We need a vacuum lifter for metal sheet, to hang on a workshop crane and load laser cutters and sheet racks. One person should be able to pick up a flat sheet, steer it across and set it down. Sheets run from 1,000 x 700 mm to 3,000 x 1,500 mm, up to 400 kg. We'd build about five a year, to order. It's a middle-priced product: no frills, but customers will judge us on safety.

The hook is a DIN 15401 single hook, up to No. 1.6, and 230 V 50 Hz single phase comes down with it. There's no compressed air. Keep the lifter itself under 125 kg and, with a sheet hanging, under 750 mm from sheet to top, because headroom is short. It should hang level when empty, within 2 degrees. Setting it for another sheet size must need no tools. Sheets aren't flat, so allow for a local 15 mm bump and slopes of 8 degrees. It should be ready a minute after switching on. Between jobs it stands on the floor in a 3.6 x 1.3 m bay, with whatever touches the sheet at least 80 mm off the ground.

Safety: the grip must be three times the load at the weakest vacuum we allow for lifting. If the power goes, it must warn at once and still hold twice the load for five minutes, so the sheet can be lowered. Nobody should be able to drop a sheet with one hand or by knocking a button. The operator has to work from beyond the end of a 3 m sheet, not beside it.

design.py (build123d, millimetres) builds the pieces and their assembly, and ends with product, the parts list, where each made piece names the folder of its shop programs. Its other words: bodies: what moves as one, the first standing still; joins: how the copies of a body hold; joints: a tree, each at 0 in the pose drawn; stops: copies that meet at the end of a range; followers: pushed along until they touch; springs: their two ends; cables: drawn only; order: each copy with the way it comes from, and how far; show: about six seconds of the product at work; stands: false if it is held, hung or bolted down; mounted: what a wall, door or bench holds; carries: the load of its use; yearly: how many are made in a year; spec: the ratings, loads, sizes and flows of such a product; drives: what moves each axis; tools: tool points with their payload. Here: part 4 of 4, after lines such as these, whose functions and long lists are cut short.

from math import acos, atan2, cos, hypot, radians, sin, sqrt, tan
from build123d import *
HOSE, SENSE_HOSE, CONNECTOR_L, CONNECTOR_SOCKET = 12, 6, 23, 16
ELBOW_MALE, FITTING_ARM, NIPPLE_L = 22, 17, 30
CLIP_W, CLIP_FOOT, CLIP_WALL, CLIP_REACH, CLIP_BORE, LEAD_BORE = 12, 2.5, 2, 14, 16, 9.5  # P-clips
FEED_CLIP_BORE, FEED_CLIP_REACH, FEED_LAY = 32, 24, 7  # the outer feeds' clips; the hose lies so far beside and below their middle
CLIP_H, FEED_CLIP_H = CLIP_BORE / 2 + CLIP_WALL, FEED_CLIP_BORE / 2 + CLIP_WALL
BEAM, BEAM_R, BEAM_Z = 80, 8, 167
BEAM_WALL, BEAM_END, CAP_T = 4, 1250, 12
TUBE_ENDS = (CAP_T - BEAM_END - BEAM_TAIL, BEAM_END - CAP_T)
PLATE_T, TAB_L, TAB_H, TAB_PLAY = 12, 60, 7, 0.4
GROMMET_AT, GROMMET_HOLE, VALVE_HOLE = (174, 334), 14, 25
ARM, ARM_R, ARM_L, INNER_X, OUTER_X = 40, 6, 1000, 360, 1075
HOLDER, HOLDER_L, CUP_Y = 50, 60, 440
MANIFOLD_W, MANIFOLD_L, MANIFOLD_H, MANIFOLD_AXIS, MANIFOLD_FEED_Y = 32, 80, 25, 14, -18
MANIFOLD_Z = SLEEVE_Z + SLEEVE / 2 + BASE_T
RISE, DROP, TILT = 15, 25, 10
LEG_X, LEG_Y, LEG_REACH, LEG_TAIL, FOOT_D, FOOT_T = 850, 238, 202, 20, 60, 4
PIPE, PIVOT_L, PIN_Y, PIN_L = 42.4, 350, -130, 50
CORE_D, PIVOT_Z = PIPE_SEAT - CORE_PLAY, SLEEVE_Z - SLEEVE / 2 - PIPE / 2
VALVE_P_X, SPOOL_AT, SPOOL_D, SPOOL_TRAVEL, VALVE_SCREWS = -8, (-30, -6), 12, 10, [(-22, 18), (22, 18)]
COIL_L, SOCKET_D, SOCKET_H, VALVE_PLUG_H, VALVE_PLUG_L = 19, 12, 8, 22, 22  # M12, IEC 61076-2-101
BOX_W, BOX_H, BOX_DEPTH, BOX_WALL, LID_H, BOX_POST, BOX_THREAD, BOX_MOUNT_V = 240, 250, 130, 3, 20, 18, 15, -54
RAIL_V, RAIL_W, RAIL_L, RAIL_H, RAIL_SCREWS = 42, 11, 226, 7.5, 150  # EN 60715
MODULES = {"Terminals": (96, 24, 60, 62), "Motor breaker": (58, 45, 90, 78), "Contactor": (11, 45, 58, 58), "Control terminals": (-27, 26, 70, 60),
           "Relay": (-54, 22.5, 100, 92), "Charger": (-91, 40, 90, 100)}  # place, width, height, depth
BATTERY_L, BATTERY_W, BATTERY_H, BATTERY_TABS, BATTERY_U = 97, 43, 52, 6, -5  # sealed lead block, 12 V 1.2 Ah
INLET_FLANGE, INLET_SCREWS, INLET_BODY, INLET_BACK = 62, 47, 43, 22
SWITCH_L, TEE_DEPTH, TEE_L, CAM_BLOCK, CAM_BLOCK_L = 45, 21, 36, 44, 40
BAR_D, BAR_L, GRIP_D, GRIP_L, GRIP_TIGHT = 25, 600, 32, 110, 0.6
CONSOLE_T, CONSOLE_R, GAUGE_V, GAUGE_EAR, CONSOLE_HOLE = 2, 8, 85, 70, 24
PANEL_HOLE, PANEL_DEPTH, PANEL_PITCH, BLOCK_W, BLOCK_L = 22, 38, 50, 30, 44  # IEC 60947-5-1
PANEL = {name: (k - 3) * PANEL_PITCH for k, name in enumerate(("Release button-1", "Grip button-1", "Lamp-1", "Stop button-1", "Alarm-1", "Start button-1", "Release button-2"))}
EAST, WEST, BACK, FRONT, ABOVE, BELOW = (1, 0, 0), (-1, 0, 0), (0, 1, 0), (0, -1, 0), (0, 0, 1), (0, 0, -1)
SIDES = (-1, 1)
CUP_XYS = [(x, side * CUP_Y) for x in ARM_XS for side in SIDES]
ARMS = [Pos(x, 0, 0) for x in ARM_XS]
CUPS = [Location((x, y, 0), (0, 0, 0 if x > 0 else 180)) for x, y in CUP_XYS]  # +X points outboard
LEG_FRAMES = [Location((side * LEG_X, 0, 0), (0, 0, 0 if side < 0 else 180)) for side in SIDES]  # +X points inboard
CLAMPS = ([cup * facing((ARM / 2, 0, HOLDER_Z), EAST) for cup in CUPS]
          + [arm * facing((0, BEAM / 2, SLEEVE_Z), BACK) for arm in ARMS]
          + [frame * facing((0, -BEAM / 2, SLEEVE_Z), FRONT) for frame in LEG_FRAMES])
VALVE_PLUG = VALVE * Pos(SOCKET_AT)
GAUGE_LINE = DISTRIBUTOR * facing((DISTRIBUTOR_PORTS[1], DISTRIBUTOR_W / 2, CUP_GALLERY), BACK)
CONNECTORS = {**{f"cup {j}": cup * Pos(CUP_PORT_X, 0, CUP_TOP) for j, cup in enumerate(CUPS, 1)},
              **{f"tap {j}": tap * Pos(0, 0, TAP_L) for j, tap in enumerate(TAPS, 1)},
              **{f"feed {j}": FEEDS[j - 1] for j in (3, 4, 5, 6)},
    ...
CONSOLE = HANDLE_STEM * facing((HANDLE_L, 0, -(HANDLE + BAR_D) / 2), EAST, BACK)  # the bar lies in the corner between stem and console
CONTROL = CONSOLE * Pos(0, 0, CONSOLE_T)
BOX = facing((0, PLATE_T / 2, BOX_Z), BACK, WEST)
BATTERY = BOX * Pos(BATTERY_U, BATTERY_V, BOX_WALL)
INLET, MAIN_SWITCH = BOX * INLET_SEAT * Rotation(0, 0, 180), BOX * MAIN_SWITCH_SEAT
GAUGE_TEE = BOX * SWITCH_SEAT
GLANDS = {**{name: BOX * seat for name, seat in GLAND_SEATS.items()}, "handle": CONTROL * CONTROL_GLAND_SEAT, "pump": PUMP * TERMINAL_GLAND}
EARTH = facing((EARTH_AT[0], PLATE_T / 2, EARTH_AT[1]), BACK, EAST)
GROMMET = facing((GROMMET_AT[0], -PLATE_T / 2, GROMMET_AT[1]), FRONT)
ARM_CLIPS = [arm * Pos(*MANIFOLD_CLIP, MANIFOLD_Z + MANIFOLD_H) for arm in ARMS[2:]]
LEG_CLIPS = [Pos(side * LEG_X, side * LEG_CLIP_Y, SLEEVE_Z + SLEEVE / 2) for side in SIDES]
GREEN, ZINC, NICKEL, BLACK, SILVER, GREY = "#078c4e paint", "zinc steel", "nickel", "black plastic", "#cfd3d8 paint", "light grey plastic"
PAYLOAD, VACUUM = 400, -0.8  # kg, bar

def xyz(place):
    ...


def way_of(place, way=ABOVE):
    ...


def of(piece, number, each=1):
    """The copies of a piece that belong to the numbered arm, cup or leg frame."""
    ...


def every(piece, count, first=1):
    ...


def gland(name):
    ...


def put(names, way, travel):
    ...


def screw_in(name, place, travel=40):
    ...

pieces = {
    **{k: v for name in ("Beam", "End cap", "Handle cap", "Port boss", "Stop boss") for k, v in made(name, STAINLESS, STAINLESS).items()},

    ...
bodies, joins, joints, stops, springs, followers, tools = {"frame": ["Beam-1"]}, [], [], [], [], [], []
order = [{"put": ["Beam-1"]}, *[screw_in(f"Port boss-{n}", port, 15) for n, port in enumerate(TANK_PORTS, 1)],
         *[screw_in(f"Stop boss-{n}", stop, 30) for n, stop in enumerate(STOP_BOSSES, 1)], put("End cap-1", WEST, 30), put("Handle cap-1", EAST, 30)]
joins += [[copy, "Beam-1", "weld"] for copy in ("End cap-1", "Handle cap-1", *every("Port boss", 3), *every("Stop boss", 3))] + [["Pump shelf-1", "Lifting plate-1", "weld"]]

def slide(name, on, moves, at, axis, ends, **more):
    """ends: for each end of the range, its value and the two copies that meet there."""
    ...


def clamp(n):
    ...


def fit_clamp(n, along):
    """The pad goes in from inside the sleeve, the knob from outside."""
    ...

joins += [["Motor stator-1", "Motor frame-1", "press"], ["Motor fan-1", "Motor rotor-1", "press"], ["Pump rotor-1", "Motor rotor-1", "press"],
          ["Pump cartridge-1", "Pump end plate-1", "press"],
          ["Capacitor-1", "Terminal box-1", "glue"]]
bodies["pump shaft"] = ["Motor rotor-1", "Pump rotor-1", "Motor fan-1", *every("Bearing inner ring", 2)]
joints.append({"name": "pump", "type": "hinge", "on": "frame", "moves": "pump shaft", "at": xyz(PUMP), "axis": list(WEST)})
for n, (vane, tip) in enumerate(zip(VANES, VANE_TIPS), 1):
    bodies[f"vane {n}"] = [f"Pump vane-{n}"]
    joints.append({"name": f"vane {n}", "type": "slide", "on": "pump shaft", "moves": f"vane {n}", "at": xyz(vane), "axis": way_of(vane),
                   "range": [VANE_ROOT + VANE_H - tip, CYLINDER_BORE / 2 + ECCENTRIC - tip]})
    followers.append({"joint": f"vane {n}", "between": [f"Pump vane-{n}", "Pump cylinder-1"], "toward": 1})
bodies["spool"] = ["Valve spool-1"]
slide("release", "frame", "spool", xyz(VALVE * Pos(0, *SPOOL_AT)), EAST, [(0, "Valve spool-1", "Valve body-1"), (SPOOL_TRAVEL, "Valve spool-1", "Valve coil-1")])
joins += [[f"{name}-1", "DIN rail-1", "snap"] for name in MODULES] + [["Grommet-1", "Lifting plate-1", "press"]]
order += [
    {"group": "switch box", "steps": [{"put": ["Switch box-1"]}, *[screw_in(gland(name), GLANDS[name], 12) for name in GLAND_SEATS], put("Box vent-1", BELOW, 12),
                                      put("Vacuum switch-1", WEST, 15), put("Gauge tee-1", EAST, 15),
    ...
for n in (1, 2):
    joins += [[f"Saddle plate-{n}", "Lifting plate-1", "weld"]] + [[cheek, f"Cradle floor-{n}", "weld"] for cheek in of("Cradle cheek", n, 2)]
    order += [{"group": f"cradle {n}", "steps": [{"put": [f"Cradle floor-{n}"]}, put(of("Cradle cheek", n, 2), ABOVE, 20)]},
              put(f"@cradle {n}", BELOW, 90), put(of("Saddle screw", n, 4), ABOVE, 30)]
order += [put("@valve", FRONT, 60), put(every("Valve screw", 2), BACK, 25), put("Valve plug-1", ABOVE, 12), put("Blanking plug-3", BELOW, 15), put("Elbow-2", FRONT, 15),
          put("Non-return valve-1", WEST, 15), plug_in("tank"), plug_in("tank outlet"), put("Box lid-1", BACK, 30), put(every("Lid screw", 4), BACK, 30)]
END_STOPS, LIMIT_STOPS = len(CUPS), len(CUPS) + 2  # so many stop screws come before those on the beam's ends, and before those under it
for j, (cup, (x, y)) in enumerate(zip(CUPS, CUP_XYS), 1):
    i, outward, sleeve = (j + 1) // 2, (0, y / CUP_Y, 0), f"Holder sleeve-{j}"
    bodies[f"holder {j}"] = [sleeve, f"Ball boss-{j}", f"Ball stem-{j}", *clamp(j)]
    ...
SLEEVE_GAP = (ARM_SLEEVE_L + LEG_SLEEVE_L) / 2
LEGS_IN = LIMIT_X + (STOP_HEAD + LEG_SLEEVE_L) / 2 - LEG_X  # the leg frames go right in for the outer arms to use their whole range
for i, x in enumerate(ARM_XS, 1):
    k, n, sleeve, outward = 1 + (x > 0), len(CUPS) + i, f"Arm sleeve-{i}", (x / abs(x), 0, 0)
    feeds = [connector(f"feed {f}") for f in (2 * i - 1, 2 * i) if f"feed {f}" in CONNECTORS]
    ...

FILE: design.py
# ---- Parking legs
for k, frame in enumerate(LEG_FRAMES, 1):
    n, sleeve, tube, shaft, pin = len(CUPS) + len(ARMS) + k, f"Leg sleeve-{k}", f"Pivot tube-{k}", f"Leg shaft-{k}", f"Ring pin-{k}"
    inboard, outward = way_of(frame, EAST), way_of(frame, WEST)
    bodies[f"leg frame {k}"] = [sleeve, tube, *of("Pivot bush", k, 2), *clamp(n), f"Feed clip-{k}", f"Leg clip screw-{k}"]
    bodies[f"legs {k}"] = [shaft] + [copy for piece in ("Spacer", "Leg", "Foot", "Leg core", "Leg nut", "Leg screw") for copy in of(piece, k, 2)]
    bodies[f"pin {k}"] = [pin]
    joins += [[tube, sleeve, "weld"], [f"Clamp boss-{n}", sleeve, "weld"]] + [[bush, tube, "press"] for bush in of("Pivot bush", k, 2)]
    slide(f"leg frame {k}", "frame", f"leg frame {k}", xyz(frame * Pos(0, 0, BEAM_Z)), outward,
          [(LEGS_IN, sleeve, f"Stop screw-{LIMIT_STOPS + k}"), (OUTER_X - SLEEVE_GAP - LEG_X, sleeve, f"Arm sleeve-{3 * k - 2}")],
          holds_by=[f"Pad-{n}", "Beam-1"])
    joints += [{"name": f"pin {k}", "type": "slide", "on": f"leg frame {k}", "moves": f"pin {k}", "at": xyz(frame * Pos(0, PIN_Y, PIVOT_Z)), "axis": list(ABOVE),
                "range": [0, PIN_L + 2], "comes_out": True},
               {"name": f"legs {k}", "type": "hinge", "on": f"leg frame {k}", "moves": f"legs {k}", "at": xyz(frame * Pos(0, 0, PIVOT_Z)), "axis": way_of(frame, BACK),
                "after": {f"pin {k}": PIN_L + 2}, "holds_by": [pin, shaft]}]
    steps = [{"put": [sleeve]}, put(tube, BELOW, 20), screw_in(f"Clamp boss-{n}", CLAMPS[n - 1], 10), *fit_clamp(n, outward),
             put(f"Feed clip-{k}", ABOVE, 10), put(f"Leg clip screw-{k}", ABOVE, 10)]
    steps += [put(bush, way_of(frame, (0, side, 0)), 30) for bush, side in zip(of("Pivot bush", k, 2), SIDES)] + [put(shaft, BACK, 460), put(pin, ABOVE, PIN_L + 5)]
    for m, side in zip((2 * k - 1, 2 * k), SIDES):
        joins += [[f"Foot-{m}", f"Leg-{m}", "weld"], [f"Leg nut-{m}", f"Leg-{m}", "weld"], [f"Leg core-{m}", f"Leg-{m}", "weld"]]
        order.append({"group": f"leg {m}", "steps": [{"put": [f"Leg-{m}"]}, put(f"Foot-{m}", ABOVE, 10), put(f"Leg core-{m}", BELOW, 45), put(f"Leg nut-{m}", inboard, 10)]})
        steps += [put(f"Spacer-{m}", way_of(frame, (0, side, 0)), 100), put(f"@leg {m}", way_of(frame, (0, side, 0)), 50), put(f"Leg screw-{m}", outward, 55)]
    end = abs(TUBE_ENDS[k - 1]) + CAP_T
    order += [{"group": f"leg frame {k}", "steps": steps}, put(f"@arm {k + 1}", outward, end - INNER_X + 110), put(f"Stop screw-{LIMIT_STOPS + k}", BELOW, 15),
              put(f"@leg frame {k}", outward, end - LEG_X + 40), put(f"@arm {3 * k - 2}", outward, end - OUTER_X + 110)]
order.append(put(every("Stop screw", 2, END_STOPS + 1), ABOVE, 15))

# ---- Handle
FACE, BEHIND = way_of(CONSOLE), way_of(CONSOLE, BELOW)
joins += [[copy, "Handle stem-1", "weld"] for copy in ("Handle foot-1", "Console-1", "Handle bar-1")] + [["Handle bar-1", "Console-1", "weld"]]
joins += [[grip, "Handle bar-1", "press"] for grip in every("Handle grip", 2)]
order += [
    {"group": "control lid", "steps": [{"put": ["Control lid-1"]}, put(list(PANEL), FACE, 45), put(every("Panel nut", len(PANEL)), BEHIND, 45)]},
    {"group": "control box", "steps": [{"put": ["Control box-1", *every("Contact block", len(PANEL))]}, put(gland("handle"), BEHIND, 12)]},
    {"group": "handle", "steps": [{"put": ["Handle stem-1"]}, put("Handle foot-1", WEST, 15), put("Console-1", FACE, 15), put("Handle bar-1", way_of(CONSOLE, FRONT), 50),
                                  put("Handle grip-1", FRONT, GRIP_L + 5), put("Handle grip-2", BACK, GRIP_L + 5),
                                  put("Gauge-1", FACE, 15), put("Gauge connector-1", BEHIND, 15), put("@control box", FACE, 40), put(every("Control box screw", 4), BEHIND, 15),
                                  put("@control lid", FACE, 45), put(every("Control lid screw", 4), FACE, 25)]},
    put("@handle", EAST, 30), put(every("Handle screw", 4), EAST, 15)]


# ---- Hoses and cables

def mouth(body, place, length=CONNECTOR_L, sense=1):
    """Where a hose leaves (sense 1) or enters (-1) a connector or gland."""
    return [body, xyz(place * Pos(0, 0, length)), [sense * v for v in way_of(place)]]


def run(d, finish, *points):
    """Points without a direction take it from their neighbours; those without a body belong to the frame."""
    points = [["frame", list(p)] if not isinstance(p[0], str) else [p[0], list(p[1]), *map(list, p[2:])] for p in points]
    for before, point, after in zip(points, points[1:], points[2:]):
        if len(point) == 2:
            a, b = Vector(point[1]) - Vector(before[1]), Vector(after[1]) - Vector(point[1])
            point.append([round(v, 4) for v in (a.normalized() * b.length + b.normalized() * a.length).normalized()])
    return {"d": d, "finish": finish, "through": points}

def hose(start, start_body, *between, end, end_body="frame"):
    seated = CONNECTOR_L - CONNECTOR_SOCKET + 1
    return run(HOSE, HOSE_BLUE, mouth(start_body, CONNECTORS[start], seated), mouth(start_body, CONNECTORS[start]), *between,
               mouth(end_body, CONNECTORS[end], sense=-1), mouth(end_body, CONNECTORS[end], seated, -1))


def inside(u, v, w, way=None):
    """A point in the switch box."""
    return ["frame", xyz(BOX * Pos(u, v, w))] + ([way_of(BOX, way)] if way else [])


def at(place, x, y, z, way, body="frame"):
    return [body, xyz(place * Pos(x, y, z)), way_of(place, way)]


def terminal(name, side, du, w):
    """A clamp in the lower (side -1) or upper (1) face of a rail module, facing out."""
    u, _, height, _ = MODULES[name]
    return inside(u + du, RAIL_V + side * height / 2, w, (0, side, 0))


def into(clamp):
    return [*clamp[:2], [-v for v in clamp[2]]]


def wire(d, finish, start, between, end):
    """From clamp to clamp in the switch box."""
    return run(d, finish, start, *[inside(*point) for point in between], into(end))


def through_gland(name, sense):
    return [mouth("frame", GLANDS[name], length, sense) for length in (-8, 25)[::sense]]


def along_beam(beside):
    """Through the clips on the two right arms, in which it slides."""
    return [at(clip, 0, beside - CLIP_REACH, CLIP_H, EAST) for clip in ARM_CLIPS]


def outer_feed(side, *between):
    """From an inner arm through the leg frame's clip to the outer arm. Its slack stands in an arch above the outer manifold, inside the cups' outline"""
    k = 1 + (side > 0)
    inner, outer, start, end = ("arm 2", "arm 1", "feed 3", "feed 1") if side < 0 else ("arm 3", "arm 4", "feed 6", "feed 8")
    middle, turns = OUTER_X + MANIFOLD_W / 2 + ELBOW_MALE - FEED_ARCH_R, [radians(a) for a in range(180, -1, -45)]
    arch = [(outer, (side * (middle + FEED_ARCH_R * cos(a)), MANIFOLD_FEED_Y, FEED_ARCH_Z + FEED_ARCH_R * sin(a)), (side * sin(a), 0, -cos(a))) for a in turns]
    clip = at(LEG_CLIPS[k - 1], 0, side * FEED_LAY - FEED_CLIP_REACH, FEED_CLIP_H - FEED_LAY, (side, 0, 0), f"leg frame {k}")
    return hose(start, inner, *[(inner, point) for point in between], clip,
                (outer, (side * (middle - 2 * FEED_ARCH_R), MANIFOLD_FEED_Y, MANIFOLD_Z + FEED_ARCH_R / 2)), *arch, end=end, end_body=outer)


HOSE_BLUE, RUBBER, CORD_GREY = "#a3dbdc plastic", "black rubber", "grey plastic"
BROWN, BLUE, RED, GREEN_YELLOW = "brown plastic", "blue plastic", "red plastic", "#b8c820 plastic"
FEED_ARCH_R, FEED_ARCH_Z = 50, 410
CUP_ARCH = {-CUP_Y: [(16, 215, 226), (22, 300, 202), (-6, 386, 172), (-50, 433, 116)],
            CUP_Y: [(8, 215, 234), (14, 310, 228), (-8, 394, 202), (-49, 436, 134)]}  # outboard of the arm, out along it, height

# The air's way: cups > shut-off valves > manifolds > distributor's cup gallery > filter > valve gallery > release valve > tank > non-return valve > relief valve > pump.
# So the filter guards the spool, and the non-return valve, screwed to the tank, shuts the reserve off from relief valve, pump and their hose.
hoses = [hose(f"tap {j}", f"arm {(j + 1) // 2}", *[(f"arm {(j + 1) // 2}" if v < 250 else f"holder {j}", (x + u * x / abs(x), v * y / CUP_Y, z)) for u, v, z in CUP_ARCH[y]],
              end=f"cup {j}", end_body=f"cup {j}") for j, (x, y) in enumerate(CUP_XYS, 1)]
hoses += [
    hose("pump", "frame", (-116, -88, 190), (-62, -73, 168), end="tank"),
    hose("tank outlet", "frame", (138, 104, 177), (166, 122, 215), (195, 84, 253), end="valve"),
    hose("valve gallery", "frame", (-5, -37, 281), ("frame", (-64, -19, 285), WEST), (-93, -31, 285), end="filter outlet"),
    hose("filter inlet", "frame", (-2, -94, 281), ("frame", (14.5, -77, 269.5), (0.4, 0.76, -0.51)), (31, -60, 258), end="cup gallery"),
    # The left feed passes under the tank's elbow, so its slack for the inner arm's travel lies in a loop beneath the beam
    hose("left", "frame", (75, -70, 121), (47, -43, 46), (-6, 33, 30), (-66, 39, 36), (-95, 16, 63), (-99, -67, 158), (-166, -60, 240), (-245, -29, 243),
         end="feed 4", end_body="arm 2"),
    hose("right", "frame", (115, -56, 136), (196, -53, 40), (258, -84, 114), (255, -90, 177), (259, -65, 218), (285, -30, 233), end="feed 5", end_body="arm 3"),
    outer_feed(-1, (-480, -28, 232), (-600, -56, 196), (-700, -60, 174), (-780, -51, 202)),
    outer_feed(1, (500, -26, 220), (620, -14, 216), (750, 0, 218)),
    run(SENSE_HOSE, HOSE_BLUE, mouth("frame", GAUGE_LINE, 8), mouth("frame", GAUGE_LINE), (131, 18, 242), (140, 68, 234),
        *[at(GAUGE_TEE, 0, v, TEE_DEPTH, BACK) for v in (-TEE_L / 2, -6)]),
    run(SENSE_HOSE, HOSE_BLUE, *[at(GAUGE_TEE, 0, v, TEE_DEPTH, BACK) for v in (6, TEE_L / 2)], (151, 96, 324), (190, 95, 328), (221, 69, 294), (289, 23, 258), *along_beam(4.7),
        (1220, 14, 257), (1338, 7, 339), *[at(CONSOLE, 0, GAUGE_V, w, ABOVE) for w in (-TEE_L, CONNECTOR_SOCKET - TEE_L - 1)]),
]

# 230 V 50 Hz, 2 A (7 A at start): inlet > fused terminals > main switch (20 A) > motor breaker > contactor (9 A AC-3) > grey 3 x 1.5 cable > pump motor.
#   The charger hangs on the terminals, ahead of the main switch. No mains leaves the lifting head.
# Earth, never switched: inlet > PE terminal > the grey cable's green-yellow core > motor frame; PE terminal > stud on the lifting plate, outside the box.
# 12 V, 2 A from the charger, with the 1.2 Ah battery and its cut-off behind it > control terminals. The black 12 x 0.5 cable reaches the handle, and a
# 5 x 0.5 cable the valve's plug (0 V, two windings, position switch). Two circuits hang on this rail:
#   Warning, 0.03 A, which no switch cuts: valve's position switch (closed while it grips) > changeover contacts of vacuum switch, contactor and battery-good,
#     in series > green lamp, "safe to lift". Any one of them that falls back feeds the alarm instead. So while the valve grips, weak vacuum, lost mains,
#     a tripped breaker, the stop button, the main switch and a bad battery each sound the alarm at once; a dead warning circuit shows as a dark lamp.
#   Drives: third pole of the main switch > stop button, which so cuts both drives and leaves the vacuum. Then:
#     > breaker's trip contact > mains-good contact > start button, bridged by the contactor's own contact > contactor's coil, 0.25 A: the pump never restarts by itself;
#     > contactor's make contact > grip button > grip winding, 0.7 A: it takes up a sheet only while the pump runs;
#     > two-hand relay (both release buttons within 0.5 s, and both let go before the next time) > release winding, 0.7 A: also from the battery, to free a landed sheet.
# The valve keeps its place without current, so switching off neither grips nor releases, and a parked lifter draws nothing from the battery.
# Cords of 4 mm and more have several cores, which are not fanned out at their clamps
MOTOR_CORES = [at(GLANDS["motor"], x, y, -30, BELOW) for x, y in ((0, -2), (1.8, 1), (-1.8, 1))]
INLET_CLAMPS = [at(INLET, x, y, -INLET_BACK, BELOW) for x, y in ((8, 5), (-8, 5), (0, -9))]
MAIN_CLAMPS = [at(MAIN_SWITCH, x, y, -14 - CAM_BLOCK_L, BELOW) for x, y in ((14, 12), (0, 12), (-12, -4))]
BATTERY_CLAMPS = [at(BATTERY, side * (BATTERY_L / 2 - 12), BATTERY_H / 2 + BATTERY_TABS, BATTERY_W / 2, BACK) for side in SIDES]
BLOCK_FACES = [[at(CONTROL, u + side * BLOCK_W / 2, -10, 18, (side, 0, 0)) for side in SIDES] for u in PANEL.values()]
cables = [
    run(9, RUBBER, terminal("Control terminals", -1, -5, 57), inside(-43, -23, 66), inside(-72, -34, 83), *through_gland("control", 1), (192, 77, 327), (241, 36, 276), (295, 12, 253), *along_beam(-3.2),
        (1228, 4, 250), (1367, 51, 297), *through_gland("handle", -1)),
    run(6, BLACK, mouth("frame", GLANDS["handle"], -8, -1), at(CONTROL, 2 * PANEL_PITCH - BLOCK_W / 2, 17, 27, (0.64, -0.6, 0.48))),
    *[run(6, BLACK, left[1], into(right[0])) for left, right in zip(BLOCK_FACES, BLOCK_FACES[1:])],
    run(8, CORD_GREY, mouth("frame", GLANDS["motor"], -30), *through_gland("motor", 1), (165, 56, 331), ("frame", (GROMMET_AT[0], 35, 333), FRONT), mouth("frame", GROMMET, -PLATE_T), mouth("frame", GROMMET, 2),
        (174, -70, 342), (162, -122, 366), *through_gland("pump", -1), mouth("frame", GLANDS["pump"], -29, -1)),
    run(6, RUBBER, terminal("Control terminals", -1, -7, 40), inside(-50, -44, 52), *through_gland("valve", 1), (212, 42, 303),
        at(VALVE_PLUG, 0, VALVE_PLUG_L + 22, VALVE_PLUG_H, FRONT), at(VALVE_PLUG, 0, VALVE_PLUG_L, VALVE_PLUG_H, FRONT)),
    run(4, GREEN_YELLOW, terminal("Terminals", -1, -8, 23), inside(68, -20, 19), inside(-57, -22, 15), *through_gland("earth", 1), (164, 19, 356), (162, 11, 368),
        at(EARTH, 0, 11, 6, FRONT)),
    wire(2.5, BROWN, INLET_CLAMPS[0], [(87, -10, 52), (87, -6, 50)], terminal("Terminals", -1, 2, 50)),
    wire(2.5, BLUE, INLET_CLAMPS[1], [(87, -9, 69)], terminal("Terminals", -1, -3, 62)),
    wire(2.5, GREEN_YELLOW, INLET_CLAMPS[2], [(80, -22, 50)], terminal("Terminals", -1, -8, 40)),
    wire(2.5, GREEN_YELLOW, terminal("Terminals", -1, -8, 31), [(50, -28, 36), (-40, -40, 60)], MOTOR_CORES[0]),
    wire(2.5, BROWN, terminal("Contactor", -1, -12, 52), [(-24, -34, 66)], MOTOR_CORES[1]),
    wire(2.5, BLUE, terminal("Contactor", -1, 0, 52), [(-20, -34, 56)], MOTOR_CORES[2]),
    wire(5, CORD_GREY, terminal("Terminals", 1, -6, 28), [(80, 96, 28), (44, 106, 28), (-48, 110, 30), (-82, 106, 33)], terminal("Charger", 1, 0, 34)),
    wire(5, CORD_GREY, terminal("Terminals", 1, 2, 46), [(98, 99, 75), (93, 53, 112), (59, -28, 106), (37, -60, 92)], MAIN_CLAMPS[0]),
    wire(5, CORD_GREY, MAIN_CLAMPS[1], [(38, -54, 68), (46, -26, 66)], terminal("Motor breaker", -1, -6, 64)),
    wire(5, CORD_GREY, terminal("Motor breaker", 1, -4, 50), [(41, 107, 50), (19, 103, 50)], terminal("Contactor", 1, 0, 50)),
    wire(4, BLACK, terminal("Motor breaker", 1, 6, 74), [(20, 110, 70)], terminal("Control terminals", 1, 4, 58)),
    wire(5, BLACK, terminal("Contactor", 1, 8, 36), [(10, 94, 36), (-14, 96, 36)], terminal("Control terminals", 1, 2, 36)),
    wire(5, BLACK, terminal("Control terminals", 1, -6, 48), [(-37, 109, 57), (-47, 113, 77)], terminal("Relay", 1, 0, 90)),
    wire(4, BLACK, MAIN_CLAMPS[2], [(20, -56, 60)], terminal("Control terminals", -1, 7, 42)),
    wire(4, BLACK, at(GAUGE_TEE, 0, 0, -BOX_WALL - SWITCH_L, BELOW), [(-30, -52, 80)], terminal("Control terminals", -1, 7, 58)),
    wire(5, BLACK, terminal("Charger", -1, 10, 36), [(-67, -24, 34), (-37, -17, 28)], terminal("Control terminals", -1, 0, 26)),
    wire(2.5, BLACK, terminal("Charger", -1, -6, 38), [(-76, -40, 30)], BATTERY_CLAMPS[0]),
    wire(2.5, RED, terminal("Charger", -1, 2, 44), [(-60, -42, 36), (10, -46, 26)], BATTERY_CLAMPS[1]),
]


def all_of(joint, count, value):
    return {joint.format(n): value for n in range(1, count + 1)}


show = [{"move": {"release": SPOOL_TRAVEL, "pump": 720, **all_of("arm {}", 4, 130), **all_of("leg frame {}", 2, 130), **all_of("holder {}", 8, -130),
                  **all_of("shut-off {}", 8, 90)}, "seconds": 1.4},
        {"move": {"release": 0, "pump": 1440, **all_of("shut-off {}", 8, 0), **all_of("stems {}", 8, 0.6 * RISE)}, "seconds": 0.7},
        {"move": {"pump": 2520, **all_of("stems {}", 8, -0.8 * DROP), **{f"swivel {j}.tilt": 0.8 * TILT * y / CUP_Y for j, (_, y) in enumerate(CUP_XYS, 1)}}, "seconds": 1.1},
        {"move": {"release": SPOOL_TRAVEL, "pump": 3240, **all_of("stems {}", 8, 0), **all_of("swivel {}.tilt", 8, 0)}, "seconds": 0.7},
        {"move": {**all_of("arm {}", 4, 0), **all_of("leg frame {}", 2, 0), **all_of("holder {}", 8, 0), **all_of("pin {}", 2, PIN_L + 2)}, "seconds": 1.1},
        {"move": all_of("legs {}", 2, 180), "seconds": 1},
        {"move": all_of("pin {}", 2, 0), "seconds": 0.3}]


def flow(start, end, bore, **valve):
    """Air between two connectors."""
    return {"of": "air", "bar": VACUUM, "in": xyz(CONNECTORS[start] * Pos(0, 0, 4)), "out": xyz(CONNECTORS[end] * Pos(0, 0, 4)), "bore": bore, **valve}


flows = [flow("tap 3", "feed 4", 6, open={"shut-off 3": 0}, shut={"shut-off 3": 90}),
         flow("left", "cup gallery", 6), flow("filter inlet", "filter outlet", 3),
         flow("valve gallery", "valve", 3, open={"release": 0}, shut={"release": SPOOL_TRAVEL})]

product = {
    "name": "Vacuum sheet lifter, 8 cups, 400 kg",
    "yearly": 5,
    "pieces": pieces, "bodies": bodies, "joins": joins, "joints": joints, "stops": stops, "springs": springs, "followers": followers,
    "drives": [{"joint": "pump", "by": ["Motor stator-1", "Motor rotor-1"], "rated": 0.85, "peak": 1.9, "speed": 2800 * 6, "brake": False},
               {"joint": "release", "by": ["Valve coil-1", "Valve spool-1"], "rated": 12, "peak": 20, "speed": 300, "brake": False}],
    "tools": tools,
    "cables": hoses + cables,
    "order": order,
    "stands": False, "mounted": ["Lifting plate-1"],  # it hangs by its eye, and swings freely on the crane's hook
    "carries": [{"on": every("Cup plate", len(CUPS)), "newtons": round(PAYLOAD * 9.81)}],
    "show": show,
    "spec": {"grams": 103000, "volts": 230, "watts": 430, "flows": flows},
}
